**Background**

Harbour authorities, dam operators and fish farms need to look at hulls, walls and nets without sending a diver. They want a compact tethered underwater vehicle with cameras that one person can carry to the quay and launch by hand. We are a small marine-instrument workshop and expect to build 50 a year.

**Goals**

- Depth 150 m (15 bar outside), in salt and fresh water; IP68.
- Two hours of ordinary inspection on one charge, mostly slow swimming.
- 1 m/s ahead in still water; turning on the spot; rising and sinking. Sideways travel isn't needed.
- The main view can be aimed at least 60° up, down and to each side while the vehicle stays level. The pilot can also see astern, and the vehicle lights the view ahead.
- Recharging within 4 hours, with nothing opened.
- If the tether is cut or the console's stop button is pressed, all propulsion stops and the vehicle drifts up.
- No seal on a moving part to renew during a season in silty water.

**Constraints**

- At most 550 × 300 × 220 mm and 7.5 kg in air, without tether and tether fittings.
- The tether is given: 100 m long, 6 mm in diameter, with video, command and stop pairs only. It carries no power while diving. The vehicle is also lifted by it, so its attachment must take 350 N.
- On-board supply 24 V nominal.
- The same vehicle must be trimmed for sea or fresh water on site with hand tools.
- Cost aim: €7,000 for parts and labour, without console and tether.
- No single shaping tool may cost more than €2,000. One fitter assembles each vehicle.

The designer's answer:

## What the water and the tether ask

At 150 m every closed space carries 1.5 N/mm² from outside. The tether brings no power, so the energy is on board. Two hours from 24 V and 4.5 Ah (108 Wh) leaves 54 W on average. Lamps and cameras take about 8 W of it.

Frontal area is about 0.022 m². At 1 m/s and a drag coefficient of 1 that gives ½ × 1025 × 0.022 = 11 N, and 100 m of trailing tether may add as much. I want about 25 N from the propellers.

Between sea and fresh water, a vehicle of some 6.5 litres loses 6.5 × 0.025 = 0.163 kg of lift. Removable ballast must cover that.

## One hull, with everything else hung on it

| Choice | Taken | Alternative | Why it loses |
|---|---|---|---|
| Structure | One pressure hull carrying pods and skids | Open frame with foam | A 1 kg aluminium frame weighs 0.62 kg in sea water and needs about 0.75 litre of foam to float it; both add bulk and drag |
| Depth control | One propeller in a tunnel through the hull | Two lift propellers outside | Only 19.5 mm is free between hull and pod; outboard of the ducts, two more of 76 mm make 410 mm of width |
| Energy | Packs in the two skids | Packs on the hull's axis | Raising 1.14 kg by 71 mm lifts the centre of mass 12 mm, and the vehicle would capsize |
| Limbs | Welded, with leads inside | Bolted | Every limb with leads would need its own seals |
| Drive through the wall | Magnetic coupling | Lip seal | It wears in silt; a 2 mm lip at 15 bar and friction 0.2 also takes about 0.02 N m of 0.16 |

The hull is Ø105 × 358 mm. Pods at 91 mm each side carry the side propellers, and opposite thrust turns the vehicle. The skids are Ø48 tubes, 63 mm below the hull's axis.

Without foam, 6.4 kg and 6.2 litres would leave the vehicle about 50 g heavy in either water, and the grilles add 15 g: with its tether cut it would sink. So four blocks of PVC foam, rated for at least 15 bar, are bonded high on the hull, two fore and two aft. Together they are 0.27 litre. At 0.2 kg a litre they lift 0.27 × 0.8 = 0.216 kg, which leaves about 150 g upward.

The cells are nickel-metal hydride. Lithium would be lighter and could spare the foam, but whatever it saved beyond some 0.2 kg would have to come back as ballast.

## Holding 15 bar round a hole through the middle

The hull wall is 3 mm, bored to 2 mm fore and aft of the tunnel. Hoop stress there is 1.5 × 52.5 / 2 = 39 N/mm². Even at 2 mm over all 358 mm, a plain round tube would buckle only near 2.7 N/mm² (Windenburg and Trilling). The weight saved can hang lower down as ballast.

The tunnel cuts the hoop path twice. Its rim is Ø78 with a 2 mm collar round it, and its foot is Ø76 over a 66 mm bore. I estimate 70 N/mm² there, against 105 for welded metal; a pressure test must confirm it.

The domes are acrylic, 4.2 mm thick: 1.5 × 47 / (2 × 4.2) = 8.4 N/mm². Depth presses each dome and its seat home, so three M3 screws are enough to hold a seat.

## Turning a propeller without a shaft seal

Eight magnets on the motor shaft pull eight in the propeller hub through a closed acetal cup. The cup's can is Ø23 with a 1.5 mm wall: 1.5 × 11.5 / 1.5 = 11.5 N/mm². Its 2.5 mm end bends at up to 0.75 × 1.5 × (10 / 2.5)² = 18 N/mm²; a long pressure test must show how far both creep. The propeller runs wet on a PTFE ring and two bushes.

| Axis | Needs | Motor or servo gives |
|---|---|---|
| Side propellers | 0.16 N m held still at 4000 rpm | 0.16 rated, 0.25 peak |
| Vertical propeller | 0.09 N m held still | 0.10 rated, 0.20 peak |
| Camera tilt | 0.1 kg × 9.81 × 0.03 m = 0.03 N m | 0.06 rated, 0.16 peak |
| Camera pan | no more than tilt | 0.06 rated, 0.18 peak |

The coupling should slip near 0.5 N m, twice the side motors' peak, so it holds through hard starts. If a propeller jams, the motor's driver stops it.

A side propeller gets 0.16 × 419 rad/s = 67 W. Through 20 cm² of blade disc that is ideally 27 N. I count on half, or 13 N a side. On the 59 mm² where the bush's flange meets the pin's collar this is about 0.2 N/mm². At 1 m/s the same power gives ideally 23 N, so 11.5 N a side.

Open ducts would let the blades cut the hand that launches the vehicle, so both ends of each duct and of the tunnel are barred. ISO 13857 allows slots of up to 8 mm where the blades lie 20 mm behind them; mine are 7.5 mm at most, at 20 mm. Each duct's tail grille is printed with it, and the tunnel's lower one is milled from the solid. The intake grille is bonded to the motor mount, because it can't pass the propeller later. At the tunnel's top the capsule's windows would be 12.5 mm wide, enough for a finger; a rib along each leaves two slots of 5.5 mm.

## Seeing without pitching the vehicle

The front camera pans and tilts about the dome's centre. The tilt servo stands behind the head and drives it through a 1:1 gear pair, which leaves the dome free for the swing. The rear camera is fixed and watches the tether. A lamp closes the front of each pod.

## Lifting by the tail of the handle

The tether's eye is 4 mm aft of the handle's rear bolt, so that bolt takes 350 × 156 / 152 = 359 N. In double shear on M4 thread cores that is about 23 N/mm². Above the eye, 5.75 mm of HDPE, 12 mm thick, shears at about 3 N/mm². The electrical lead stays slack beside the hook.

## Making 50 a year without moulds

The tool limit rules out injection moulds, and the cost aim favours one coupling design used three times.

| Pieces | Material | Process | What it asks of the shape |
|---|---|---|---|
| Hull, tunnel, pod and skid tubes, bosses | 6061 | Turned, milled where needed, welded | Seal bores of hull, tunnel and pods are cut after welding, and so are the faces of the port and shoulder bosses, which go in solid and 2.5 mm high |
| Wings, struts, handle lugs | 6061 | Milled, welded | Ends fit the tubes |
| Collar | 5052 | Laser cut, rolled | Even 2 mm sheet |
| Dome seats, motor mounts, lamp bodies, capsule and lid | 6061, anodised | Turned, with milling or drilling | Outside threads with reliefs, except on the capsule |
| Sealing cups, skid caps, dome rings, bezels | Acetal | Turned | Spanner holes, notches or a hexagon on all but the bezels |
| Propellers, ducts, intake grilles, camera parts, cradles | PA12 | Printed from powder | Bearing seats in the camera head reamed |
| Domes | Acrylic | Formed over one tool, then milled | Thick sheet, cut to an even wall |
| Shields, pins | 316 | Turned | The shield's wall lies in the coupling gap: thin and non-magnetic |
| Magnet hub and ring | 430 | Turned | Carry the flux |
| Trays | 5052 | Laser cut, bent | One bend |
| Handle | HDPE | Routed | Flat plate |
| Top floats | PVC foam | Routed, bonded to the hull | One shape for all four, with no thin edges |

Motors, servos, cameras, packs, magnets, relief valves, connectors and O-rings are bought.

## Leads, gas and stopping

Side motor, lamp and battery leads run inside wings and struts, with slack for drawing out a tray or pack. Battery leads are potted in the struts, so cell gas stays in the skid and leaves by a valve at 0.3 bar.

The stop pair holds a relay in. A cut tether or the button drops it, and every supply goes off. The charger plugs into the tether's socket.

## Building and opening it

1. Weld pods to wings and bore them; weld everything to the hull; finish the seals, coat and pressure-test.
2. Draw and pot the leads, then fit thrusters, lamps and ducts.
3. Build each dome seat on the bench with its camera, tray and board. Slide it in, drive its screws and clamp the dome.
4. Load the packs, bond on the top floats, fit the handle, vacuum-test, weigh in the tank and trim.

For service, a dome seat comes out with its whole tray. Two pry slots start it.

## Check against the brief

| Target | Verdict |
|---|---|
| 550 × 300 × 220 mm | Met: 490 × 258 × 196 mm |
| 7.5 kg | Met: 6.5 kg, estimated |
| 150 m, IP68 | To be tested; the tunnel welds are the critical place |
| 350 N | To be tested; handle and bolts have margin, but grip and hook need a proof pull |
| Two hours | To be tested; holds at 54 W average. At 14 A it is about 20 minutes |
| 1 m/s; turning, rising and sinking | 1 m/s not shown: 23 N of the 25 N wanted, and the tether lifts the nose. The rest to be tested; held still at 4000 rpm, the side motors have no margin over their 0.16 N m rating |
| Aim 60° | Met: 70° each way |
| View astern, light ahead | Met: fixed rear camera, two lamps |
| Recharge in 4 h, unopened | To be tested; 4.5 Ah × 1.15 / 1.5 A = 3.5 h, through the socket |
| Stop and drift up | Relay and lift to be tested; 216 − 50 − 15 g leaves about 150 g of lift, but 1% of 6.5 litres is already 65 g, so each vehicle is weighed in the tank. Foam can be cut away if it rises too hard |
| No moving seal | Met: static O-rings only; bearing wear to be tested |
| Salt and fresh water | To be tested; six discs of 29 g give 0.153 kg in water of the 0.163 kg needed, so it has about 10 g more lift in the sea. A hex key takes them off. Steel fittings on aluminium also need a sacrificial anode, which isn't in the model yet |
| 24 V | Met: two 12 V packs in series |
| €7,000 | Not costed; shared thruster parts, printed nylon and standard bought parts serve it, but parts and hours must be priced before release |
| €2,000 a tool | Not costed; the dome former is the main shaping tool, and needs a quote |
| One fitter | To be tested; nothing weighs over 6.5 kg, but a first build must show that no step needs a second pair of hands |

The weak spot is stability. Without the foam I estimate only 8 mm between the centres of buoyancy and mass. The foam, some 70 mm higher, raises the first by 3 mm and the second by 1 mm, which makes 10 mm: 6.5 × 9.81 × 0.010 = 0.64 N m of righting moment. In a full-power turn on the spot the two propellers' reactions would add to 0.32 N m and heel it about 30°. At the motors' peak they would add to 0.5 N m and heel it about 50°, from where a swing could roll it over. The side thrusters also lie above the centre of mass, so sudden throttle pitches it down. So the controller must ramp the throttle, and in a turn on the spot hold the side motors to half their rating: 0.16 N m together, which heels it about 15°. Neither limit is in the model yet. At 1 m/s the tether's 11 N, pulling 0.1 m above the thrusters, lifts the nose with 1.1 N m against that 0.64 N m, so the tow point must come down or the stability go up. More stability would need a keel or much larger top floats; 24 mm of height is free, and the choice is still open. The grilles stop fingers but not loose strands, so the pilot must keep the vehicle off loose net. They also cost thrust, and the 23 N I count on at 1 m/s is already 2 N less than I want, so the side motors must be stronger or the drag lower. Then the 1 m/s run, rising and sinking must all be tested with the grilles on.

design.py (build123d, millimetres) builds the pieces and their assembly, and ends with product, the parts list, where each made piece names the folder of its shop programs. Its other words: bodies: what moves as one, the first standing still; joins: how the copies of a body hold; joints: a tree, each at 0 in the pose drawn; couples: gears, screws, belts and cables; cables: drawn only; order: each copy with the way it comes from, and how far; show: about six seconds of the product at work; slack: loose by nature, but captive; in_place: wound, tied or threaded where it sits; yearly: how many are made in a year; spec: the ratings, loads, sizes and flows of such a product; drives: what moves each axis; tools: tool points with their payload; balances: it walks, flies, swims or balances. Part 1 of 4:

FILE: design.py
"""Tethered inspection ROV: a welded hull with two domes, three magnet-coupled thrusters and two battery skids."""

import math

from build123d import *


# ---- Hull
HULL_D, HULL_WALL, HULL_AFT, HULL_FORE = 105, 3, -175, 183
SKID_D, SKID_WALL, SKID_AFT, SKID_FORE = 48, 2, -220, 231
SKID_Y, SKID_DROP = 84, 63
HULL_R, SKID_Z = HULL_D / 2, SKID_D / 2
AXIS_Z = SKID_Z + SKID_DROP
HULL_TOP = AXIS_Z + HULL_R
HULL_SEAL_D, HULL_SEAL_DEPTH, HULL_MOUTH_D, HULL_MOUTH_DEPTH = 100, 26, 101, 12  # the wider mouth lets the O-rings pass the screw holes uncut
HULL_BAY_D, HULL_BAYS = 101, ((-147, -47), (64, 155))  # a wall of 2 fore and aft of the tunnel, so that the weight can lie low
SEAT_SCREW_IN, SEAT_SCREW_ANGLES = 10, (90, 240, 300)  # the lower two face the gap between the skids, where a straight driver reaches them
THROAT_D = 66
TUNNEL_RIM_D, TUNNEL_TOP = 78, 56
COLLAR_LENGTH, COLLAR_W, COLLAR_T = 92, 87, 2
TUNNEL_D, TUNNEL_STEP, TUNNEL_BOTTOM = 70, 27, -80  # it reaches past the propeller's pin, and holds its grille 20 below the blades
# Rim and foot carry the hull's hoop force round its two holes: about 70 MPa at 15 bar, where the welded metal keeps 105
TUNNEL_FOOT_D, TUNNEL_FOOT = 76, (-58, -30)
TUNNEL_SEAT, TUNNEL_SEALS, TUNNEL_SEAL_STEP = 27, (68, 70), 35  # the wider upper bore lets the lower O-ring pass the cross holes uncut
WELD_GAP, SLIP, PRINT_GAP, PRESS, LEAD_IN = 0.2, 0.1, 0.2, 0.04, 0.5
SEAL_LEAD, TUNNEL_LEAD = (LEAD_IN / math.tan(math.radians(angle)) for angle in (20, 30))
PORT_D, PORT_FACE = 28, 55
PORT_LENGTH, PORT_THREAD, PORT_SEAL_D, STEM_LAND = 15, 12, 16, 1.1
PORT_COLLAR, PORT_NECK_D = 8, 17
BOSS_STOCK = 2.5  # the bosses are welded in solid and this much higher; face, seal recess and thread are cut afterwards
TETHER_X = -124
GAUGE_X, BULKHEAD_STEM = 132, 14
SHOULDER_X, SHOULDER_ANGLES, SHOULDER_D, SHOULDER_FACE, BEACON_D, BEACON_H = 50, (50, 130), 23, 58, 20, 10
SHOULDER_LENGTH, BEACON_STEM = 11, 11

WEIGHT_D, WEIGHT_T, WEIGHT_STACKS = 40, 3, ((80, 4, 20), (-88, 2, 12))  # x, discs, screw's length
WEIGHT_BOSS_D, WEIGHT_BOSS_LENGTH, WEIGHT_TAP_DEPTH = 16, 15, 10

# ---- Seals and threads: fine threads of 1 mm pitch, O-rings squeezed by a fifth
PITCH, RELIEF, RELIEF_DEPTH = 1, 1.6, 0.8
CORD, GLAND, GROOVE_W = 1.5, 1.2, 2
BIG_CORD, BIG_GLAND, BIG_GROOVE_W = 2, 1.6, 2.7
M2_CLEAR, M3_CLEAR, M4_CLEAR, M6_CLEAR, M3_SINK, TAPPING_PILOT, WASHER_T = 2.4, 3.4, 4.5, 6.6, 6.8, 1.7, 0.8
INSERT_D, INSERT_LENGTH = 5, 8
SPANNER_D, SPANNER_DEPTH, SPANNER_R, LID_SPANNER_R = 2.5, 2.5, 10.5, 8
CAP_SPANNER_D, TAIL_SPANNER_R, TAIL_SPANNER_DEPTH, NOSE_SPANNER_Z = 4, 13.5, 5, 4

# ---- Wings, pods and ducts
POD_D, POD_BORE, POD_Y, POD_AFT, POD_FORE = 38, 32, 91, -43, 102
POD_SEAL_D, POD_SEAL_DEPTH, POD_THREAD, POD_THREAD_END = 34.2, 7, 33, 16
POD_RECESS_D, POD_RECESS_START = 34, 20
WING_AFT, WING_FORE, WING_WAIST, WING_AT_HULL, WING_AT_POD = -35, 48, 14, 26, 20
WING_END_R, WING_FORE_SCOOP, WING_AFT_SCOOP = 16, 5, 3
WING_WAY_X, WING_WAY_D, WAY_PLAY = 33, 8, 0.5  # the holes in the tubes are wider by the play, for the welding jig
WING_CORES, WING_CORE_D, WING_VENT_D = (-22, -8, 6, 20), 10, 3  # dry hollows, vented into the hull
DUCT_D, DUCT_TAIL_D, DUCT_MOUTH_D, DUCT_FORE, DUCT_LENGTH = 76, 72, 71, -64, 48
DUCT_TIE_D, DUCT_TIE_IN, DUCT_TIE_ANGLES = 2.5, 4, (0, 15)
DUCT_FOOT_W, DUCT_FOOT_END, DUCT_SCREW_X = 22, 6, (-76, -99.5)
# Each duct is centred on its propeller with gauge strips in the tip gap, put in through its grille: wide screw holes give 1.3 each way, and a shim of 0 to 2 the height
DUCT_SCREW_HOLE, DUCT_SHIM_T, DUCT_WASHER_D, DUCT_WASHER_T, DUCT_HULL_GAP = 6.6, 1, 12, 1.6, 2
# Grilles: slots of up to 8 keep fingers off blades that lie 20 behind them
GRILLE_BAR, GRILLE_T, GRILLE_SPOKES, GRILLE_DISC_D, GRILLE_RINGS = 1.5, 2, 6, 18, (51, 33)  # the rings' bores, from the outer one
INTAKE_START, INTAKE_BARS, INTAKE_END, INTAKE_HUB_D, INTAKE_RING_D = 4, (12, 15), 18, 40.6, 55  # from the pod's end face

# ---- Struts and skids
STRUT_LENGTH, STRUT_T, STRUT_AFT_X, STRUT_FORE_X = 86, 10, -110, 113
STRUT_HOLE_D, STRUT_HOLE_PITCH = 11, 21
STRUT_WAY_D, STRUT_WAY_X = 6, STRUT_AFT_X - STRUT_HOLE_PITCH / 2
STRUT_SPAN = math.hypot(SKID_Y, SKID_DROP)
STRUT_ANGLE = math.degrees(math.atan2(SKID_DROP, SKID_Y))
STRUT_MID = (HULL_R + STRUT_SPAN - SKID_D / 2) / 2
DUCT_TO_HULL = POD_Y * SKID_DROP / STRUT_SPAN, POD_Y * SKID_Y / STRUT_SPAN
DUCT_FOOT, DUCT_FOOT_OFF = DUCT_TO_HULL[0] - STRUT_T / 2 - DUCT_SHIM_T, DUCT_TO_HULL[1] - STRUT_MID
SKID_BORE = SKID_D - 2 * SKID_WALL
SKID_SEAL_D, SKID_SEAL_DEPTH, SKID_THREAD, SKID_THREAD_END = 45.2, 11, 45, 20
CAP_SPIGOT, CAP_LAND, CAP_GROOVES, CAP_BORE = 18, 10, (-3, -7), 36
NOSE_LENGTH, NOSE_TIP_D, NOSE_HOLLOW, TAIL_LENGTH, TAIL_RECESS_D, TAIL_FLOOR = 21, 14, 5, 8, 19, 3
PLUG_FLANGE_D, PLUG_FLANGE_T, PLUG_D, PLUG_HEIGHT = 18, 2.5, 11, 15
VALVE_STEM, VALVE_AF, VALVE_BORE, VALVE_PORT_D = 10, 10, 4, 1.5
CELL_D, CELL_LENGTH, CELL_ROWS, PACK_DROP = 17.4, 68, 5, 8  # 4/3 A cells in their sleeve: five pairs, low in the tube
PACK_PLUG = (10, 5, 16)  # XT30; the packs are charged through the tether's socket, and come out only to be renewed
THERMISTOR_PLUG, THERMISTOR_PLUG_Y, PLUG_WINDOW, PLUG_WINDOW_Y = (6, 4.4, 16), 5, (13, 12.5), 2.5  # JST PH, above the XT30, and the cradle's window for both
CRADLE_D, CRADLE_POCKET, CRADLE_WEB, CRADLE_WALL, CRADLE_TOP, PULL_BAR = 43.4, 10, 2, 1.2, 6, 5
PAD_D, PAD_BORE, PAD_T, PAD_SQUEEZE, PAD_NOTCH = 43, 8, 6, 1.8, 8
PAD_FACE = CAP_SPIGOT + PAD_T - PAD_SQUEEZE
PACK_LENGTH, PACK_FORE = CELL_ROWS * CELL_LENGTH, SKID_FORE - PAD_FACE - CRADLE_WEB
PACK_AFT = PACK_FORE - PACK_LENGTH
AFT_CRADLE_LENGTH = PACK_AFT - SKID_AFT - CAP_SPIGOT
RAIL_D, RAIL_LENGTH = 6, 405  # on the skid's floor; it keeps the cradles from turning
RAIL_DROP = (SKID_BORE - RAIL_D - SLIP) / 2

# ---- Handle, with heights above the hull's top, and its lugs, with heights above the hull's axis
HANDLE_T, HANDLE_TOP, HANDLE_UNDER, HANDLE_EDGE = 12, 50, 34, 2
HANDLE_AFT, HANDLE_GAP_AFT, HANDLE_GAP_FORE, HANDLE_KNEE, HANDLE_TIP, HANDLE_TIP_H = -86, -58, 62, 62, 154, 7
HANDLE_WINDOW = ((92, 7), (130, 7), (92, 19))
EYE_X, EYE_H, EYE_D, EYE_CROWN = -76, 47, 6.5, 56
LUG_X, LUG_T, LUG_BLOCK, LUG_TOP, LUG_SHOULDER, LUG_REACH, LUG_TOE = (-72, 80), 14, 18, 67, 54, 39, 43
LUG_HOLES, LUG_HOLE_D, BOLT_H, LUG_PLAY = ((12, 55.5), (34.5, 42.4)), 2, 9, 0.3
TOP_FLOAT_X, TOP_FLOAT_LENGTH, TOP_FLOAT_IN, TOP_FLOAT_OUT, TOP_FLOAT_TOP = (131, -129), 78, 17, 46, 72  # clear of the lugs, the handle and the tether's socket

# ---- Domes, along the hull's axis from its end face
DOME_R, DOME_WALL, DOME_Z, DOME_FLANGE_D, DOME_FLANGE_T = 47, 4.2, 11, 98.4, 2.5
SEAT_SPIGOT, SEAT_BORE, SEAT_SHOULDER, SEAT_NOSE_D, SEAT_GROOVES = 25, 83, 4, 92, (-16, -21)
SEAT_THREAD, SEAT_TAP_DEPTH, SEAT_FLANGE = 100, 4.7, 4
SEAT_RECESSES = ((86, SEAT_FLANGE - SEAT_SPIGOT, 5), (94, SEAT_FLANGE - SEAT_SPIGOT, -13), (94, -7, 5))  # diameter, from, to
PRY_LENGTH, PRY_W, PRY_H, PRY_DEPTH = 16, 10, 1.5, 2
RING_END, RING_BORE = 15.5, 94.6
NOTCHES, NOTCH_D, NOTCH_DEPTH, NOTCH_LENGTH = 6, 4, 1.2, 7  # for a ring spanner
BULKHEAD_D, BULKHEAD_T, BULKHEAD_SCREW_R, BULKHEAD_ANGLES = 97, 2, 44.5, (-15, 55, 125, 195)
BULKHEAD_X = -DOME_Z - SEAT_SPIGOT

# ---- Thruster, along its axis from the pod's end face toward the propeller
TAIL_D, TAIL_SHOULDER = 37, 8
SPIGOT_LENGTH, SPIGOT_LAND, SPIGOT_GROOVE = 14, 6, -3.2
NOSE_THREAD, SEAL_NOSE_D, MOUNT_END, MOTOR_FACE = 32, 27, 17.7, 13.5
MOTOR_D, GEARBOX_LENGTH, SIDE_MOTOR_LENGTH, LIFT_MOTOR_LENGTH = 28, 24, 74, 57
MOTOR_PILOT_D, MOTOR_SCREW_R, SHAFT_D, SHAFT_LENGTH, SHAFT_FLAT = 10, 9, 5, 18, 2
JACKET_D, JACKET_END = 31.4, 30  # the mount grips the motor's stator, in heat paste, and leads its heat to the water
HUB_START, HUB_COLLAR_D, HUB_D, MAGNET_START, MAGNET_END, SET_SCREW_Z, SET_SCREW_LENGTH = 20, 17, 14, 27, 39, 23.2, 6
# Each ring of magnets is four north and four south arcs in turn; they close the circle but for their glue lines, and so space each other
POLES, POLE_GAP, INNER_MAGNET_D, OUTER_MAGNET_BORE, GLUE_GAP = 8, 0.4, 19, 27, 0.04
POLE_PITCH = 360 / POLES
CAN_BORE, CAN_D, CUP_FLANGE, CAN_FLOOR, CAN_END, CUP_BOSS_D, CUP_AF, CUP_END = 20, 23, 21, 40, 42.5, 14.5, 13, 48.5
# The propeller runs on a bearing at each end, with magnets and blades between them: a ring on the can's root, and bushes on the pin
ROOT_RING_D, ROOT_RING_END, ROOT_FOOT_D, ROOT_FOOT_END = 25, 28.5, 34, 24.3
ROOT_KEY_D, ROOT_KEY_AF, ROOT_KEY_END = 29, 25, 23  # a collar with two flats on the cup, in a slot across the ring's foot
SHIELD_BORE, SHIELD_D, SHIELD_FLANGE_D, SHIELD_END = 25.15, 26.8, 34.5, 42
IRON_BORE, IRON_D, IRON_START, IRON_END, POTTING_D, POTTING_END = 31, 34, 26.2, 40, 34.6, 40.5
FILL_HOLE_D, FILL_HOLE_R, VENTS, VENT_W, VENT_R = 2.5, 15.7, 4, 4, 16.2  # the potting's ways in, through the hub, and out, through the shield's flange
PIN_D, PIN_ROOT, PIN_PRESS, PIN_COLLAR_D, PIN_COLLAR_END, WASHER_START, PIN_END = 5, 42, 0.08, 10, 50, 56.8, 60
PIN_HOLE_END = PIN_ROOT - 0.3
BUSH_D, BUSH_LENGTH, BUSH_FLANGE_D, BUSH_FLANGE_T, THRUST_T, END_FLOAT = 7, 3, 11, 1, 1, 0.3
CLIP_START, CLIP_GROOVE_D, CLIP_D, CLIP_T, CLIP_GAP = WASHER_START + THRUST_T, 4, 9, 0.7, 3.3  # DIN 6799
PROP_D, BLADES, BLADE_Z, PROP_HUB_D, PROP_START, PROP_TAPER, PROP_TAIL_D = 63, 3, 41, 37, 25, 43, 15
FLOOD_HOLE_D, FLOOD_HOLE_R = 3, 7  # beside the bushes' flanges: air leaves the hub here, and water reaches the inner thrust face and the root ring
SIDE_PITCH, LIFT_PITCH = 58, 40  # held still at 4000 rpm they take 0.16 and 0.09 N m
BLADE_SECTIONS = ((32, 15, 1.4), (26, 27, 2), (20, 26, 2.6), (15, 19, 3.2))  # radius, chord and thickness, from tip to root
PROP_BEARING, PROP_END = PIN_COLLAR_END + END_FLOAT + BUSH_FLANGE_T, WASHER_START - END_FLOAT - BUSH_FLANGE_T
CAPSULE_Z, CAPSULE_LENGTH, CAPSULE_BORE, CAPSULE_DEPTH, CAPSULE_STEP = -11, 63, 28.4, 57.5, 31
LID_THREAD, LID_D, LID_T = 24, 32, 3
SPIDER_BORE, SPIDER_GROOVES, VANE_ANGLES = 63, (31, 48), (21, 15.6)  # heights above the hull's axis; where the inner and outer slots begin
VANE_WAY_Z, VANE_WAY_D, VANE_LINER_D, VANE_TAP_DEPTH = 40, 5.8, 6, 9

# ---- Lamp, along its axis from the pod's front face
LAMP_SHOULDER, LAMP_END, BEZEL_END, WINDOW_D, WINDOW_END = 2, 10.5, 16, 28, 25
WINDOW_FLANGE_D, WINDOW_FLANGE_T = 30.6, 3
LAMP_POCKET_D, LAMP_BACK, LAMP_BACK_D, LAMP_SCREW_R, LAMP_WAY_R, LAMP_WAY_D = 24.2, -4, 27, 7.2, 7.2, 8
LED_BOARD_D, BOARD_T, LAMP_LEAD_PITCH = 23.6, 1.6, 3.6
REFLECTOR_D, REFLECTOR_THROAT, REFLECTOR_MOUTH = 24, 20, 22.6

# ---- Camera head, from the dome's centre
CAMERA_W, CAMERA_LENGTH, CAMERA_X, CAMERA_SCREW_X, LENS_D, LENS_LENGTH = 19, 16, 6, 8, 12, 15
LENS_HOLDER_D, LENS_HOLDER_LENGTH, LOCK_RING_T = 14, 3, 3
CARRIER_R, CARRIER_H, CARRIER_BACK, CARRIER_CHEEK, CAMERA_WAY_D = 27, 22, -6, 12, 5
HOOD_R, HOOD_WALL, HOOD_BACK, HOOD_SLOT, HOOD_SLOT_X, HOOD_RIB_W, HOOD_RIB_Z = 32, 2, -4.5, 15, 3.5, 13, 12
GEAR_Y, GEAR_W, TEETH, MODULE, BACKLASH, SECTOR_TEETH = 29, 3.5, 42, 1, 0.2, 21
PIVOT_D, PIVOT_LENGTH, PIVOT_BOSS_R, PIVOT_FACE, PIVOT_BUSH_D, PIVOT_BUSH_LENGTH = 3, 10, 3.5, 33, 4.5, 5
PIVOT_SEAT_D, PIVOT_FLANGE_D, PIVOT_FLANGE_T, HORN_PLAY = PIVOT_D + GLUE_GAP, 7.5, 0.75, 0.3
FORK_Y, FORK_T, FORK_ROOT, FORK_TIP_R, PAN_PIN_Z = 34, 4.5, 18, 4.2, 6
SERVO_FRONT, SERVO_BACK, SERVO_W, SERVO_H, TAB_Z, TAB_T, TAB_REACH, TAB_HOLE = 5.5, -18, 8, 17, -5, 1.2, 4.5, 2.4
SPLINE_D, SPLINE_H, HORN_LENGTH, HORN_W, HORN_T = 4, 2.5, 10, 5, 2
SERVO_SCREWS = (SERVO_FRONT + TAB_HOLE, SERVO_BACK - TAB_HOLE)
PAN_SERVO_Z, TILT_SERVO_X, TILT_SERVO_Y, SERVO_LUG = -13, -TEETH * MODULE, GEAR_Y - SPLINE_H, 6
HEAD_WAY_D, HEAD_WAY_Y, CAMERA_RANGE = 12, -27.5, 70
LEAD_CLIP, LEAD_CLIP_W, LEAD_CLIP_T, LEAD_CLIP_BORE, LEAD_CLIP_SLIT = (-9, -30, 7.5), 5.6, 3, 3, 1.6  # beside the tilt axis, clear of the pan servo's sweep
PEDESTAL_D, PEDESTAL_TIP_D, REAR_CAMERA_X = 44, 33, -8

# ---- Trays and boards, from the dome's centre
TRAY_T, TRAY_BEND_R, TRAY_W, TRAY_Z, TRAY_END, TRAY_WINDOW_D, TRAY_SILL = 2, 2, 64, -30, -145, 80, -23
TRAY_X = BULKHEAD_X - BULKHEAD_T
STANDOFF_D, STANDOFF_LENGTH, STANDOFF_X, STANDOFF_Y = 4.2, 6, (-70, -140), 27
BOARD_W, POWER_BOARD_X, CONTROL_BOARD_X, BOARD_HOLE_D, BOARD_CORNER = 70, -46, -66, 3.2, 2
BOARD_Z = TRAY_Z - TRAY_T + STANDOFF_LENGTH
SACHET, SACHET_X = (30, 40, 5), -64
# The motor drivers' 5 W go through vias and a gap pad into the tray, which is screwed to the dome seat and so to the water
DRIVER_X, HEAT_PAD = -116, (16, 54, STANDOFF_LENGTH - TRAY_T)
# JST VH, JST PH and XT30: pitch, length beyond the pins, width, header's height, mated height
POWER_PLUG, SIGNAL_PLUG, BATTERY_PLUG = (3.96, 3.9, 8.5, 9, 16.5), (2, 3.9, 4.6, 6, 8), (5, 5.2, 5.2, 10, 18)
SENSOR_PLUG = (1.5, 3, 3.5, 4.5, 5.6)  # JST ZH, for cameras and thermistors: their leads don't mate with the servos' and lamps' PH headers
# In-line plugs in the pods, MR30 and PicoBlade: length, thickness, width and pitch, and their place from the pod's axis
MOTOR_COUPLER, MOTOR_COUPLER_AT, LAMP_COUPLER, LAMP_COUPLER_AT = (21, 5.3, 13.6, 3.5), (58, -6, 0), (10, 3.9, 5, 1.25), (68, 0, 12)
POWER_PIN_HOLE, BATTERY_PIN_HOLE, LINER_WALL = 1.7, 1.8, 0.5
LINER_START = HULL_R - HULL_WALL - LINER_WALL
BATTERY_WIRE, MOTOR_WIRE, LAMP_WIRE, SERVO_WIRE = 2.2, 1.7, 0.9, 0.9  # 1.5, 0.75, 0.14 and 0.14 mm2
BATTERY_APART, THERMISTOR_APART, THERMISTOR_AHEAD = 1.15, 0.5, 1.7  # where a pack's four leads lie in the strut's way
STRUT_POTTING = HULL_R + 0.5, STRUT_SPAN - SKID_D / 2 - 2  # from the hull's axis

# ---- Connectors: x, y and the angle of the row of pins on their board
MOTOR_PLUGS, BATTERY_PLUGS = [(-131, y, 90) for y in (-18, 18, 0)], [(-62, y, -90) for y in (-6.5, 6.5)]
LAMP_PLUGS, TETHER_HEADER, REAR_CAMERA_PLUG, POWER_LINK = [(-103, -31, 0), (-103, 31, 0)], (-51, 20, 90), (-51, -20, 90), (-86.5, 31, 0)
THERMISTOR_PLUGS = [(-69, y, 0) for y in (-17.5, 17.5)]
CONTROL_LINK, CAMERA_PLUG, SERVO_PLUGS, GAUGE_PLUG = (-105, -31, 0), (-82, -5, 90), [(-72, -16, 90), (-72, 16, 90)], (-82, 7, 90)

# ---- Tether
TETHER_D, LEAD_D = 6, 7
LEAD_RISE, LEAD_BIGHT, LEAD_ENTRY = 12, ((-132, -31, 219), (-108, -20, 265), (-75, -11, 212)), 10  # the slack lies to starboard, so that the grip takes the pull from any side
SOCKET_AF, SOCKET_HEX_H, SOCKET_NOSE_D, SOCKET_NOSE_H, TETHER_PLUG_D, TETHER_PLUG_H, TETHER_PLUG_TIP = 23, 7, 14, 14, 20, 26, 33
SHACKLE_WIRE, SHACKLE_JAW, SHACKLE_LEG, SHACKLE_EYE_D, SHACKLE_PIN_D = 4, 13, 17, 10, 5
HOOK_WIRE, HOOK_W, HOOK_LENGTH, TETHER_LEAN = 4, 17, 44, 30
BOOT_D, BOOT_START, BOOT_LENGTH, BOOT_OFF, GRIP_D, GRIP_LENGTH = 16, 38, 52, (-4, 11), 11, 94
WRAP_START, WRAP_PITCH, WRAP_TURNS, WRAP_GROOVE, KNOT_D, KNOT_LENGTH = 24, 6, 10, 0.6, 13.5, 10
FLOAT_D, FLOAT_LENGTH, FLOAT_END_D = 40, 60, 20


# ---------------------------------------------------------------- Sketches

def outline(corners, plane=Plane.XY):
    """A polygon of (u, v) corners; a third number rounds that corner."""
    with BuildSketch(plane) as sketch:
        with BuildLine():
            Polyline([corner[:2] for corner in corners], close=True)
        make_face()
        for u, v, *radius in corners:
            if radius:
                fillet(sketch.vertices().sort_by_distance((u, v))[0], radius[0])
    return sketch.sketch


def half_section(*corners):
    """Half the section of a turned piece, from (diameter, z) corners."""
    return outline([(d / 2, *rest) for d, *rest in corners], Plane.XZ)


def band(bore, d, start, end):
    """Half the section of a plain ring, bore or groove."""
    return half_section((bore, start), (d, start), (d, end), (bore, end))


def seal_groove(bore, z, gland=GLAND, width=GROOVE_W):
    """The groove of an O-ring that seals in that bore."""
    return band(bore - 2 * gland, bore, z - width / 2, z + width / 2)


def threaded_mouth(face, way, seal_d, seal_depth, thread, thread_end):
    """A tube's mouth: a 20 degree lead-in, the seal bore, and the thread behind it."""
    steps = ((0, 0), (seal_d + 2 * LEAD_IN, 0), (seal_d, SEAL_LEAD), (seal_d, seal_depth), (thread, seal_depth), (thread, thread_end), (0, thread_end))
    return half_section(*((d, face + way * depth) for d, depth in steps))


def pod_mouth(face, way):
    return threaded_mouth(face, way, POD_SEAL_D, POD_SEAL_DEPTH, POD_THREAD, POD_THREAD_END)


def gland_body(bore, shoulder, end):
    """What the motor mount and the lamp body share: a spigot for the pod, a shoulder, a thread and a nose for the face seal."""
    land, neck = POD_SEAL_D - SLIP, POD_THREAD - 2 * RELIEF_DEPTH
    return half_section(
        (bore, -SPIGOT_LENGTH), (POD_THREAD, -SPIGOT_LENGTH), (POD_THREAD, -SPIGOT_LAND - RELIEF), (neck, -SPIGOT_LAND - RELIEF), (neck, -SPIGOT_LAND),
        (land, -SPIGOT_LAND), (land, 0), (TAIL_D, 0), (TAIL_D, shoulder), (NOSE_THREAD, shoulder), (NOSE_THREAD, end - GLAND),
        (SEAL_NOSE_D, end - GLAND), (SEAL_NOSE_D, end), (bore, end))


def cap_spigot():
    """What the skid's nose and tail share."""
    land, neck = SKID_SEAL_D - SLIP, SKID_THREAD - 2 * RELIEF_DEPTH
    return half_section((0, -CAP_SPIGOT), (SKID_THREAD, -CAP_SPIGOT), (SKID_THREAD, -CAP_LAND - RELIEF), (neck, -CAP_LAND - RELIEF), (neck, -CAP_LAND), (land, -CAP_LAND), (land, 0), (0, 0))


def gear_face(plane, first, count):
    """Involute teeth at 20 degrees; the first tooth stands at that angle. Fewer than TEETH give a sector."""
    pitch_r, step = TEETH * MODULE / 2, 360 / TEETH
    base_r, root_r, tip_r = pitch_r * math.cos(math.radians(20)), pitch_r - 1.25 * MODULE, pitch_r + MODULE
    unrolled = lambda r: math.tan(math.acos(min(base_r / r, 1))) - math.acos(min(base_r / r, 1))
    half = lambda r: math.degrees((math.pi * MODULE - BACKLASH) / 4 / pitch_r + unrolled(pitch_r) - unrolled(r))
    flank = lambda angle, side: [polar(r, angle + side * half(r)) for r in (root_r, pitch_r, tip_r)]
    with BuildSketch(plane) as sketch:
        with BuildLine():
            for k in range(count):
                rising, falling = flank(first + k * step, -1), flank(first + k * step, 1)
                ThreePointArc(*rising)
                Line(rising[-1], falling[-1])
                ThreePointArc(*falling)
                if k < count - 1 or count == TEETH:
                    Line(falling[0], flank(first + (k + 1) * step, -1)[0])
            if count < TEETH:
                Polyline(falling[0], (0, 0), flank(first, -1)[0])
        make_face()
    return sketch.sketch


def polar(r, angle):
    return r * math.cos(math.radians(angle)), r * math.sin(math.radians(angle))


def rims(builder, *places):
    """The round edges of a turned piece at these (diameter, z) places."""
    rounds = builder.edges().filter_by(GeomType.CIRCLE)
    return [e for e in rounds for d, z in places if abs(e.radius - d / 2) < 1e-4 and (e.arc_center - Vector(0, 0, z)).length < 1e-4]


def tapped_hole(d, pitch, depth):
    """A blind thread, with the tap drill's hole and point below it."""
    core, drilled = d - pitch, depth + 1.6 * pitch
    with BuildPart() as hole:
        revolve(half_section((0, 1), (d, 1), (d, -depth), (core, -depth), (core, -drilled), (0, -drilled - 0.3 * core)))
    return hole.part


def spanner_hole(d=SPANNER_D, depth=SPANNER_DEPTH):
    with BuildPart() as hole:
        revolve(half_section((0, 1), (d, 1), (d, -depth), (0, -depth - 0.3 * d)))
    return hole.part


def spanner_places(r, angle, z):
    """The places of two blind holes for a pin spanner, in the face at z."""
    return [Plane((*polar(r, angle + turn), z)) for turn in (0, 180)]


def radial(angle, r, z):
    """A place on a turned piece's side, looking outward."""
    return Plane((*polar(r, angle), z), x_dir=(0, 0, 1), z_dir=(*polar(1, angle), 0))


def height_on(radius, y):
    return math.sqrt(radius**2 - y**2)


def outlet_grille(bore, z):
    """A disc and two rings on spokes that run into the wall round that bore."""
    reach = bore / 2 + 0.7
    with BuildSketch(Plane.XY.offset(z)) as sketch:
        for ring in GRILLE_RINGS:
            Circle(ring / 2 + GRILLE_BAR)
            Circle(ring / 2, mode=Mode.SUBTRACT)
        Circle(GRILLE_DISC_D / 2)
        with PolarLocations(reach / 2, GRILLE_SPOKES):
            Rectangle(reach, GRILLE_BAR)
    return sketch.sketch


# ---------------------------------------------------------------- Hull weldment; tubes lie along z, with y up

HULL_WAYS = [(angle, WING_WAY_X, WING_WAY_D + WAY_PLAY) for angle in (0, 180)] + [(angle, STRUT_WAY_X, STRUT_WAY_D + WAY_PLAY) for angle in (-STRUT_ANGLE, 180 + STRUT_ANGLE)]
HULL_VENTS = [(angle, z, WING_VENT_D) for angle in (0, 180) for z in WING_CORES]
HULL_PORTS = ((90, TETHER_X), (270, TETHER_X), (270, GAUGE_X))
HULL_BOSSES = [(angle, SHOULDER_X, SHOULDER_D) for angle in SHOULDER_ANGLES] + [(270, x, WEIGHT_BOSS_D) for x, *_ in WEIGHT_STACKS]
HULL_SCREWS = [(angle, z) for z in (HULL_FORE - SEAT_SCREW_IN, HULL_AFT + SEAT_SCREW_IN) for angle in SEAT_SCREW_ANGLES]


def make_hull_tube():
    with BuildPart() as part:
        revolve(band(HULL_D - 2 * HULL_WALL, HULL_D, HULL_AFT, HULL_FORE))
        for face, way in ((HULL_AFT, 1), (HULL_FORE, -1)):
            steps = ((0, 0), (HULL_MOUTH_D, 0), (HULL_MOUTH_D, HULL_MOUTH_DEPTH), (HULL_SEAL_D, HULL_MOUTH_DEPTH + SEAL_LEAD), (HULL_SEAL_D, HULL_SEAL_DEPTH), (0, HULL_SEAL_DEPTH))
            revolve(half_section(*((d, face + way * depth) for d, depth in steps)), mode=Mode.SUBTRACT)
        for bay in HULL_BAYS:
            revolve(band(0, HULL_BAY_D, *bay), mode=Mode.SUBTRACT)
        chamfer(rims(part, *((d, face) for d in (HULL_D, HULL_MOUTH_D) for face in (HULL_AFT, HULL_FORE))), 0.3)
        for angle, z, d in [(90, 0, TUNNEL_RIM_D), (270, 0, TUNNEL_FOOT_D), *((*port, PORT_D) for port in HULL_PORTS), *HULL_BOSSES]:
            with Locations(radial(angle, 0, z)):
                Cylinder((d + WELD_GAP) / 2, HULL_D, align=(Align.CENTER, Align.CENTER, Align.MIN), mode=Mode.SUBTRACT)
        for angle, z, d in HULL_WAYS + HULL_VENTS:
            with Locations(radial(angle, HULL_R, z)):
                Hole(d / 2, 2 * HULL_WALL)
        with Locations([radial(angle, HULL_R, z) for angle, z in HULL_SCREWS]):
            CounterSinkHole(M3_CLEAR / 2, M3_SINK / 2, 2 * HULL_WALL, 90)
    return part.part


FOOT_RAMP, RIM_RAMP = ((d - TUNNEL_D) / 2 for d in (TUNNEL_FOOT_D, TUNNEL_RIM_D))
TUNNEL_WAIST = ((TUNNEL_FOOT_D, TUNNEL_FOOT[1]), (TUNNEL_D, TUNNEL_FOOT[1] + FOOT_RAMP), (TUNNEL_D, TUNNEL_STEP - RIM_RAMP), (TUNNEL_RIM_D, TUNNEL_STEP))


def tunnel_blank(stock, waist=TUNNEL_WAIST):
    """The tunnel as turned, with its grille milled from the solid foot, and with that much left in its seal bores."""
    lower, upper = (d - stock for d in TUNNEL_SEALS)
    with BuildPart() as part:
        revolve(half_section((THROAT_D, TUNNEL_BOTTOM, 1), (TUNNEL_D, TUNNEL_BOTTOM), (TUNNEL_D, TUNNEL_FOOT[0] - FOOT_RAMP), (TUNNEL_FOOT_D, TUNNEL_FOOT[0]), *waist, (TUNNEL_RIM_D, TUNNEL_TOP, 1),
                             (upper, TUNNEL_TOP), (upper, TUNNEL_SEAL_STEP), (lower, TUNNEL_SEAL_STEP), (lower, TUNNEL_SEAT), (THROAT_D, TUNNEL_SEAT)))
        for d, z in zip(TUNNEL_SEALS, (TUNNEL_SEAL_STEP, TUNNEL_TOP)):
            revolve(half_section((0, z), (d + 2 * LEAD_IN, z), (d - 2 * LEAD_IN, z - 2 * TUNNEL_LEAD), (0, z - 2 * TUNNEL_LEAD)), mode=Mode.SUBTRACT)
        chamfer(rims(part, (TUNNEL_D, TUNNEL_BOTTOM)), LEAD_IN)
        extrude(outlet_grille(THROAT_D, TUNNEL_BOTTOM + 1.5), GRILLE_T, dir=(0, 0, 1))
    return part.part


TUNNEL_HOLES = ((0, M4_CLEAR), (180, VANE_WAY_D))  # for the capsule's screw and its leads; both lie dry, between its O-rings


def make_tunnel():
    with BuildPart() as part:
        add(tunnel_blank(0))
        for angle, d in TUNNEL_HOLES:
            with Locations(radial(angle, TUNNEL_RIM_D / 2, VANE_WAY_Z)):
                Hole(d / 2, TUNNEL_RIM_D / 4)
    return part.part


def collar_seat():
    """The part of the hull's top that the collar covers; the hull's axis is x."""
    with BuildPart() as ring:
        with BuildSketch():
            Ellipse(COLLAR_LENGTH / 2, COLLAR_W / 2)
            Circle((TUNNEL_RIM_D + WELD_GAP) / 2, mode=Mode.SUBTRACT)
        extrude(amount=HULL_D)
        Cylinder(HULL_R, 2 * COLLAR_LENGTH, rotation=(0, 90, 0), mode=Mode.INTERSECT)
    return ring.faces().sort_by(Axis.Z)[-1]


def make_tunnel_collar():
    """A rolled pad that makes up for the hole in the hull."""
    with BuildPart() as part:
        thicken(collar_seat(), COLLAR_T)
    return part.part


def port_blank():
    """The port boss as it is welded in."""
    with BuildPart() as part:
        revolve(half_section((0, -PORT_LENGTH), (PORT_NECK_D, -PORT_LENGTH), (PORT_NECK_D, -PORT_COLLAR), (PORT_D, -PORT_COLLAR), (PORT_D, BOSS_STOCK), (0, BOSS_STOCK)))
        chamfer(rims(part, (PORT_D, -PORT_COLLAR), (PORT_NECK_D, -PORT_LENGTH)), LEAD_IN)
    return part.part


def shoulder_blank():
    """The shoulder boss as it is welded in."""
    with BuildPart() as part:
        revolve(band(0, SHOULDER_D, -SHOULDER_LENGTH, BOSS_STOCK))
        chamfer(rims(part, (SHOULDER_D, -SHOULDER_LENGTH)), LEAD_IN)
    return part.part


def seated_boss(blank, d):
    """A boss with what is cut after welding: its face, the O-ring's recess and the thread."""
    with BuildPart() as part:
        add(blank)
        split(bisect_by=Plane.XY, keep=Keep.BOTTOM)
        CounterBoreHole(PORT_THREAD / 2, PORT_SEAL_D / 2, GLAND)
        chamfer(rims(part, (d, 0)), LEAD_IN)
    return part.part


def make_port_boss():
    return seated_boss(port_blank(), PORT_D)


def make_shoulder_boss():
    return seated_boss(shoulder_blank(), SHOULDER_D)


def make_beacon_window():
    """The control board's status lamp shows through it."""
    with BuildPart() as part:
        revolve(half_section((0, -BEACON_STEM), (PORT_THREAD, -BEACON_STEM), (PORT_THREAD, 0), (BEACON_D, 0), (BEACON_D, BEACON_H, 5), (0, BEACON_H)))
        revolve(band(PORT_THREAD - 2 * RELIEF_DEPTH, PORT_THREAD, -STEM_LAND - RELIEF, -STEM_LAND), mode=Mode.SUBTRACT)
        chamfer(rims(part, (PORT_THREAD, -BEACON_STEM)), RELIEF_DEPTH)
    return part.part


def make_weight_boss():
    with BuildPart() as part:
        revolve(band(0, WEIGHT_BOSS_D, -WEIGHT_BOSS_LENGTH, 0))
        chamfer(rims(part, (WEIGHT_BOSS_D, 0), (WEIGHT_BOSS_D, -WEIGHT_BOSS_LENGTH)), LEAD_IN)
        add(tapped_hole(6, 1, WEIGHT_TAP_DEPTH), mode=Mode.SUBTRACT)
    return part.part


def make_trim_weight():
    with BuildPart() as part:
        revolve(band(M6_CLEAR, WEIGHT_D, 0, WEIGHT_T))
    return part.part


def make_handle_lug():
    """x is outboard and y up from the hull's axis."""
    inner = HANDLE_T / 2 + LUG_PLAY
    with BuildPart() as part:
        with BuildSketch():
            add(outline([(inner, 30), (LUG_REACH, 30), (LUG_REACH, LUG_TOE, 2), (LUG_BLOCK, LUG_SHOULDER, 3.5), (LUG_BLOCK, LUG_TOP, 1.5), (inner, LUG_TOP, 1)]))
            Circle(HULL_R, mode=Mode.SUBTRACT)
            with Locations(*LUG_HOLES):
                Circle(LUG_HOLE_D / 2, mode=Mode.SUBTRACT)
        extrude(amount=LUG_T / 2, both=True)
        with Locations(Plane((LUG_BLOCK, HULL_R + BOLT_H, 0), z_dir=(1, 0, 0))):
            Hole(M4_CLEAR / 2)
    return part.part


WING_MID = (HULL_R + POD_Y - POD_D / 2) / 2
WING_SCOOPS = (WING_FORE + WING_END_R - WING_FORE_SCOOP, WING_AFT - WING_END_R + WING_AFT_SCOOP)


def wing_section():
    at_hull, at_pod = height_on(HULL_R, WING_AT_HULL / 2), POD_Y - height_on(POD_D / 2, WING_AT_POD / 2)
    with BuildSketch() as sketch:
        with BuildLine():
            ThreePointArc((at_hull, -WING_AT_HULL / 2), (HULL_R, 0), (at_hull, WING_AT_HULL / 2))
            ThreePointArc((at_pod, -WING_AT_POD / 2), (POD_Y - POD_D / 2, 0), (at_pod, WING_AT_POD / 2))
            for side in (1, -1):
                ThreePointArc((at_hull, side * WING_AT_HULL / 2), (WING_MID, side * WING_WAIST / 2), (at_pod, side * WING_AT_POD / 2))
        make_face()
    return sketch.sketch


def make_wing():
    with BuildPart() as part:
        extrude(wing_section().moved(Pos(0, 0, WING_AFT)), WING_FORE - WING_AFT, dir=(0, 0, 1))
        with Locations([(WING_MID, 0, z) for z in WING_SCOOPS]):
            Cylinder(WING_END_R, 2 * WING_AT_HULL, rotation=(90, 0, 0), mode=Mode.SUBTRACT)
        with Locations(radial(0, POD_Y, WING_WAY_X)):
            Hole(WING_WAY_D / 2, POD_Y)
        with Locations([radial(0, POD_Y, z) for z in WING_CORES]):
            Hole(WING_CORE_D / 2, POD_Y)
    return part.part


def make_pod_tube():
    with BuildPart() as part:
        revolve(band(POD_BORE, POD_D, POD_AFT, POD_FORE))
        revolve(pod_mouth(POD_AFT, 1), mode=Mode.SUBTRACT)
        revolve(pod_mouth(POD_FORE, -1), mode=Mode.SUBTRACT)
        revolve(band(0, POD_RECESS_D, POD_AFT + POD_RECESS_START, POD_FORE - POD_RECESS_START), mode=Mode.SUBTRACT)  # saves weight
        chamfer(rims(part, (POD_D, POD_AFT), (POD_D, POD_FORE)), 0.3)
        with Locations(radial(180, POD_D / 2, WING_WAY_X)):
            Hole((WING_WAY_D + WAY_PLAY) / 2, POD_D / 2)
    return part.part


def make_fore_strut():
    """x runs from the hull's axis to the skid's."""
    with BuildPart() as part:
        with BuildSketch():
            with Locations((STRUT_SPAN / 2, 0)):
                Rectangle(STRUT_SPAN, STRUT_T)
            Circle(HULL_R, mode=Mode.SUBTRACT)
            with Locations((STRUT_SPAN, 0)):
                Circle(SKID_D / 2, mode=Mode.SUBTRACT)
        extrude(amount=STRUT_LENGTH / 2, both=True)
        with Locations(Plane.XZ * Pos(STRUT_MID, 0)), GridLocations(0, STRUT_HOLE_PITCH, 1, 3):
            Hole(STRUT_HOLE_D / 2)
    return part.part


def make_aft_strut():
    with BuildPart() as part:
        add(make_fore_strut())
        with Locations(radial(0, STRUT_SPAN, STRUT_WAY_X - STRUT_AFT_X)):
            Hole(STRUT_WAY_D / 2, STRUT_SPAN)
        with Locations(Plane.XZ), Locations([(STRUT_MID, x - STRUT_AFT_X) for x in DUCT_SCREW_X]):
            Hole(DUCT_SCREW_HOLE / 2)
    return part.part


def make_skid_tube():
    with BuildPart() as part:
        revolve(band(SKID_BORE, SKID_D, SKID_AFT, SKID_FORE))
        for face, way in ((SKID_AFT, 1), (SKID_FORE, -1)):
            revolve(threaded_mouth(face, way, SKID_SEAL_D, SKID_SEAL_DEPTH, SKID_THREAD, SKID_THREAD_END), mode=Mode.SUBTRACT)
        with Locations(radial(180, SKID_D / 2, STRUT_WAY_X)):
            Hole((STRUT_WAY_D + WAY_PLAY) / 2, SKID_D / 2)
    return part.part


# ---------------------------------------------------------------- Handle and ducts

def make_top_float():
    """x is outboard and y up from the hull's axis."""
    with BuildPart() as part:
        with BuildSketch():
            add(outline([(TOP_FLOAT_IN, 30), (40, 30), (TOP_FLOAT_OUT, 38, 3), (TOP_FLOAT_OUT, TOP_FLOAT_TOP, 8), (TOP_FLOAT_IN, TOP_FLOAT_TOP, 3)]))
            Circle(HULL_R, mode=Mode.SUBTRACT)
        extrude(amount=TOP_FLOAT_LENGTH / 2, both=True)
    return part.part


def handle_profile():
    with BuildSketch() as sketch:
        add(outline([(HANDLE_AFT, 0, 3), (HANDLE_GAP_AFT, 0, 3), (HANDLE_GAP_AFT, HANDLE_UNDER, 10), (HANDLE_GAP_FORE, HANDLE_UNDER, 7), (HANDLE_GAP_FORE, 0, 3),
                     (HANDLE_TIP, 0, 3), (HANDLE_TIP, HANDLE_TIP_H + 1, 4), (HANDLE_KNEE, HANDLE_TOP, 30), (HANDLE_GAP_AFT, HANDLE_TOP, 12),
                     (EYE_X + 6, EYE_CROWN, 8), (HANDLE_AFT, EYE_CROWN, 9)]))
        add(outline([(*corner, 2.8) for corner in HANDLE_WINDOW]), mode=Mode.SUBTRACT)
    return sketch.sketch


def make_handle():
    with BuildPart() as part:
        extrude(handle_profile(), HANDLE_T / 2, both=True)
        fillet([e for face in part.faces().filter_by(Plane.XY) for e in face.outer_wire().edges()], HANDLE_EDGE)
        with Locations([(x, BOLT_H) for x in LUG_X]):
            Hole(M4_CLEAR / 2)
        with Locations((EYE_X, EYE_H)):
            Hole(EYE_D / 2)
    return part.part


def duct_inserts(side):
    return [Plane((DUCT_FOOT, side * DUCT_FOOT_OFF, DUCT_FORE - x), x_dir=(0, 0, 1), z_dir=(1, 0, 0)) for x in DUCT_SCREW_X]


DUCT_SCREW_PITCH = DUCT_SCREW_X[0] - DUCT_SCREW_X[1]
DUCT_FOOT_LENGTH, DUCT_FOOT_Z = DUCT_SCREW_PITCH + 2 * DUCT_FOOT_END, DUCT_FORE - sum(DUCT_SCREW_X) / 2


def make_left_duct():
    """z runs aft from the mouth; the foot points along x, and stands on the middle of the aft strut."""
    with BuildPart() as part:
        with BuildSketch(Plane.YZ.offset(DUCT_FOOT)):
            with Locations((DUCT_FOOT_OFF, DUCT_FOOT_Z)):
                RectangleRounded(DUCT_FOOT_W, DUCT_FOOT_LENGTH, 4)
        extrude(amount=-DUCT_FOOT)
        revolve(band(0, DUCT_TAIL_D - 1, 0, DUCT_LENGTH), mode=Mode.SUBTRACT)
        with BuildSketch(Plane.XZ):
            with BuildLine():
                ThreePointArc((DUCT_MOUTH_D / 2, 0), (DUCT_D / 2 - 0.7, 1), (DUCT_D / 2, 3))
                Line((DUCT_D / 2, 3), (DUCT_D / 2, DUCT_LENGTH / 2))
                TangentArc((DUCT_D / 2, DUCT_LENGTH / 2), (DUCT_TAIL_D / 2, DUCT_LENGTH), tangent=(0, 1))
                Polyline((DUCT_TAIL_D / 2, DUCT_LENGTH), (DUCT_TAIL_D / 2 - 1.5, DUCT_LENGTH), (THROAT_D / 2, 32), (THROAT_D / 2, 11))
                TangentArc((THROAT_D / 2, 11), (DUCT_MOUTH_D / 2, 0), tangent=(0, -1))
            make_face()
        revolve()
        extrude(outlet_grille(DUCT_TAIL_D - 3, DUCT_LENGTH - GRILLE_T), GRILLE_T, dir=(0, 0, 1))
        with Locations(duct_inserts(1)):
            Hole(INSERT_D / 2, INSERT_LENGTH + 2)
        with Locations(DUCT_TO_HULL):
            Cylinder(HULL_R + DUCT_HULL_GAP, 3 * DUCT_LENGTH, mode=Mode.SUBTRACT)
        with Locations([radial(270 - STRUT_ANGLE - angle, DUCT_D / 2, DUCT_TIE_IN) for angle in DUCT_TIE_ANGLES]):
            Hole(DUCT_TIE_D / 2, DUCT_D - THROAT_D)
    return part.part


def make_right_duct():
    with BuildPart() as part:
        add(mirror(make_left_duct(), Plane.XZ, mode=Mode.PRIVATE))
    return part.part


def make_intake_grille():
    """Bonded round the motor mount's tail, half of which stays bare to shed heat; the sealing cup turns freely inside it."""
    grip, bore, (start, end) = TAIL_D + GLUE_GAP, TAIL_D + 3 * PRINT_GAP, INTAKE_BARS
    with BuildPart() as part:
        revolve(half_section((grip, INTAKE_START), (INTAKE_HUB_D, INTAKE_START), (INTAKE_HUB_D, end), (bore, end), (bore, TAIL_SHOULDER), (grip, TAIL_SHOULDER)))
        revolve(band(INTAKE_RING_D, INTAKE_RING_D + 2 * GRILLE_BAR, start, end))
        revolve(band(DUCT_MOUTH_D, DUCT_MOUTH_D + 2 * GRILLE_BAR, start, INTAKE_END))
        with BuildSketch(Plane.XY.offset(start)), PolarLocations((INTAKE_HUB_D + DUCT_MOUTH_D) / 4, GRILLE_SPOKES):
            Rectangle((DUCT_MOUTH_D - INTAKE_HUB_D) / 2 + GRILLE_BAR, GRILLE_BAR)
        extrude(amount=end - start)
    return part.part


def make_duct_shim():
    with BuildPart() as part:
        with BuildSketch():
            RectangleRounded(DUCT_FOOT_LENGTH, DUCT_FOOT_W, 4)
            with GridLocations(DUCT_SCREW_PITCH, 0, 2, 1):
                Circle(M4_CLEAR / 2, mode=Mode.SUBTRACT)
        extrude(amount=DUCT_SHIM_T)
    return part.part


# ---------------------------------------------------------------- Skids

NOSE_SPANNER, TAIL_SPANNER = radial(270, SKID_D / 2, NOSE_SPANNER_Z), spanner_places(TAIL_SPANNER_R, 90, TAIL_LENGTH)


def make_skid_nose():
    with BuildPart() as part:
        revolve(cap_spigot())
        with BuildSketch(Plane.XZ):
            with BuildLine():
                Polyline((NOSE_TIP_D / 2, NOSE_LENGTH), (0, NOSE_LENGTH), (0, 0), (SKID_D / 2, 0), (SKID_D / 2, 1))
                TangentArc((SKID_D / 2, 1), (NOSE_TIP_D / 2, NOSE_LENGTH), tangent=(0, 1))
            make_face()
        revolve()
        for z in CAP_GROOVES:
            revolve(seal_groove(SKID_SEAL_D, z), mode=Mode.SUBTRACT)
        revolve(half_section((0, -CAP_SPIGOT), (CAP_BORE, -CAP_SPIGOT), (CAP_BORE, NOSE_HOLLOW), (20, NOSE_HOLLOW + 8), (0, NOSE_HOLLOW + 8)), mode=Mode.SUBTRACT)
        chamfer(rims(part, (SKID_THREAD, -CAP_SPIGOT)), RELIEF_DEPTH)
        with Locations(NOSE_SPANNER):  # for a hook spanner
            add(spanner_hole(CAP_SPANNER_D), mode=Mode.SUBTRACT)
    return part.part


TAIL_BACK = TAIL_FLOOR - VALVE_STEM - 1

def make_skid_tail():
    with BuildPart() as part:
        revolve(cap_spigot())
        revolve(half_section((0, 0), (SKID_D, 0), (SKID_D, TAIL_LENGTH, 7), (0, TAIL_LENGTH)))
        for z in CAP_GROOVES:
            revolve(seal_groove(SKID_SEAL_D, z), mode=Mode.SUBTRACT)
        revolve(band(0, TAIL_RECESS_D, TAIL_FLOOR, TAIL_LENGTH), mode=Mode.SUBTRACT)
        revolve(band(0, PORT_SEAL_D, TAIL_FLOOR - GLAND, TAIL_FLOOR), mode=Mode.SUBTRACT)
        revolve(band(0, PORT_THREAD, TAIL_BACK, TAIL_FLOOR), mode=Mode.SUBTRACT)
        revolve(band(0, CAP_BORE, -CAP_SPIGOT, TAIL_BACK), mode=Mode.SUBTRACT)
        chamfer(rims(part, (SKID_THREAD, -CAP_SPIGOT)), RELIEF_DEPTH)
        with Locations(TAIL_SPANNER):  # for a pin spanner
            add(spanner_hole(CAP_SPANNER_D, TAIL_SPANNER_DEPTH), mode=Mode.SUBTRACT)
    return part.part


def make_relief_valve():
    """Lets gas out of a skid or the hull by itself, from 0.3 bar; the hull's is unscrewed for the vacuum test. Its sprung poppet, between bore and side ports, is drawn shut and solid"""
    with BuildPart() as part:
        revolve(half_section((VALVE_BORE, -VALVE_STEM), (PORT_THREAD, -VALVE_STEM), (PORT_THREAD, 0), (PLUG_FLANGE_D, 0), (PLUG_FLANGE_D, PLUG_FLANGE_T),
                             (PLUG_D, PLUG_FLANGE_T, 0.5), (PLUG_D, PLUG_HEIGHT, 1.5), (0, PLUG_HEIGHT), (0, PLUG_FLANGE_T), (VALVE_BORE, PLUG_FLANGE_T)))
        with Locations((0, 0, PLUG_HEIGHT)), GridLocations(0, VALVE_AF + PLUG_D, 1, 2):
            Box(PLUG_D, PLUG_D, PLUG_D, mode=Mode.SUBTRACT)
        with Locations(radial(0, 0, PLUG_HEIGHT / 2)):
            Cylinder(VALVE_PORT_D / 2, 2 * PLUG_D, mode=Mode.SUBTRACT)
    return part.part


def make_battery_pack():
    """The front end is at z = 0."""
    with BuildPart() as part:
        with Locations([(side * CELL_D / 2, 0, -(row + 0.5) * CELL_LENGTH) for side in (1, -1) for row in range(CELL_ROWS)]):
            Cylinder(CELL_D / 2 - 0.1, CELL_LENGTH - 1)
        with BuildSketch():
            SlotOverall(2 * CELL_D - 2, CELL_D - 3)
        extrude(amount=-PACK_LENGTH)
        with Locations((0, 0, -PACK_LENGTH)):
            Box(*PACK_PLUG, align=(Align.CENTER, Align.CENTER, Align.MAX))
        with Locations((0, THERMISTOR_PLUG_Y, -PACK_LENGTH)):
            Box(*THERMISTOR_PLUG, align=(Align.CENTER, Align.CENTER, Align.MAX))
    return part.part


def rail_notch(width):
    """Open toward the skid's floor, and round about the rail's axis."""
    with BuildSketch() as sketch, Locations((0, -RAIL_DROP - RAIL_D / 2)):
        SlotCenterToCenter(RAIL_D, width, rotation=90)
    return sketch.sketch


def pack_cradle(length):
    """z runs from the pack's end toward the skid's cap; the flat top slides under the leads and lets gas reach the valve."""
    with BuildPart() as part:
        revolve(band(0, CRADLE_D, -CRADLE_POCKET, length))
        chamfer(rims(part, (CRADLE_D, -CRADLE_POCKET), (CRADLE_D, length)), LEAD_IN)
        with BuildSketch(), Locations((0, -PACK_DROP)):
            SlotOverall(2 * CELL_D + PRINT_GAP, CELL_D + PRINT_GAP)
        extrude(amount=-CRADLE_POCKET, mode=Mode.SUBTRACT)
        extrude(rail_notch(RAIL_D + 3 * PRINT_GAP), length + CRADLE_POCKET, both=True, mode=Mode.SUBTRACT)
        split(bisect_by=Plane.ZX.offset(CRADLE_TOP), keep=Keep.BOTTOM)
    return part.part


def make_fore_cradle():
    return pack_cradle(CRADLE_WEB)


def make_aft_cradle():
    """A finger draws the pack out by the bar across its end."""
    bore, end = CRADLE_D - 2 * CRADLE_WALL, AFT_CRADLE_LENGTH
    with BuildPart() as part:
        add(pack_cradle(end))
        revolve(half_section((0, CRADLE_WEB), (bore, CRADLE_WEB), (bore, end - PULL_BAR), (CAP_BORE - 2, end - PULL_BAR), (CAP_BORE - 2, end), (0, end)), mode=Mode.SUBTRACT)
        with Locations((0, CRADLE_TOP, end)):
            Box(CAP_BORE, PULL_BAR, PULL_BAR, align=(Align.CENTER, Align.MAX, Align.MAX))
        with BuildSketch(), Locations((0, PLUG_WINDOW_Y - PACK_DROP)):  # the pack's plugs pass the web
            RectangleRounded(*PLUG_WINDOW, 1)
        extrude(amount=CRADLE_WEB, mode=Mode.SUBTRACT)
    return part.part


def make_pack_pad():
    with BuildPart() as part:
        revolve(band(PAD_BORE, PAD_D, 0, PAD_T))
        extrude(rail_notch(PAD_NOTCH), PAD_T, mode=Mode.SUBTRACT)
        split(bisect_by=Plane.ZX.offset(CRADLE_TOP), keep=Keep.BOTTOM)
    return part.part


def make_pack_rail():
    with BuildPart() as part:
        Cylinder(RAIL_D / 2, RAIL_LENGTH)
    return part.part


def make_strut_potting():
    """Resin fills the liner round the pack's four water-blocked leads, so that neither gas nor water passes from skid to hull."""
    start, end = STRUT_POTTING
    with BuildPart() as part:
        with BuildSketch(Plane.XY.offset(start)):
            Circle(STRUT_WAY_D / 2 - LINER_WALL)
            with GridLocations(0, 2 * BATTERY_APART, 1, 2):
                Circle(BATTERY_WIRE / 2, mode=Mode.SUBTRACT)
            with Locations((THERMISTOR_AHEAD, 0)), GridLocations(0, 2 * THERMISTOR_APART, 1, 2):
                Circle(SERVO_WIRE / 2, mode=Mode.SUBTRACT)
        extrude(amount=end - start)
    return part.part


# ---------------------------------------------------------------- Domes

SEAT_D, SEAT_PILOT_D = HULL_SEAL_D - 2 * SLIP, HULL_MOUTH_D - 2 * SLIP
RING_START, RING_THREAD_END = SEAT_SHOULDER + 2 * SLIP, DOME_Z - 1


def dome_seat_blank():
    with BuildPart() as part:
        revolve(half_section((SEAT_BORE, -SEAT_SPIGOT), (SEAT_D, -SEAT_SPIGOT), (SEAT_D, -HULL_MOUTH_DEPTH - LEAD_IN), (SEAT_PILOT_D, -HULL_MOUTH_DEPTH),
                             (SEAT_PILOT_D, 0), (HULL_D, 0), (HULL_D, SEAT_SHOULDER), (SEAT_THREAD, SEAT_SHOULDER),
                             (SEAT_THREAD, DOME_Z - BIG_GLAND), (SEAT_NOSE_D, DOME_Z - BIG_GLAND), (SEAT_NOSE_D, DOME_Z), (SEAT_BORE, DOME_Z)))
        revolve(band(SEAT_THREAD - 2 * RELIEF_DEPTH, SEAT_THREAD, SEAT_SHOULDER, SEAT_SHOULDER + RELIEF), mode=Mode.SUBTRACT)
        for z in SEAT_GROOVES:
            revolve(seal_groove(HULL_SEAL_D, z, BIG_GLAND, BIG_GROOVE_W), mode=Mode.SUBTRACT)
        chamfer(rims(part, (SEAT_D, -SEAT_SPIGOT), (SEAT_THREAD, DOME_Z - BIG_GLAND), (SEAT_BORE, -SEAT_SPIGOT), (SEAT_BORE, DOME_Z)), LEAD_IN)
    return part.part
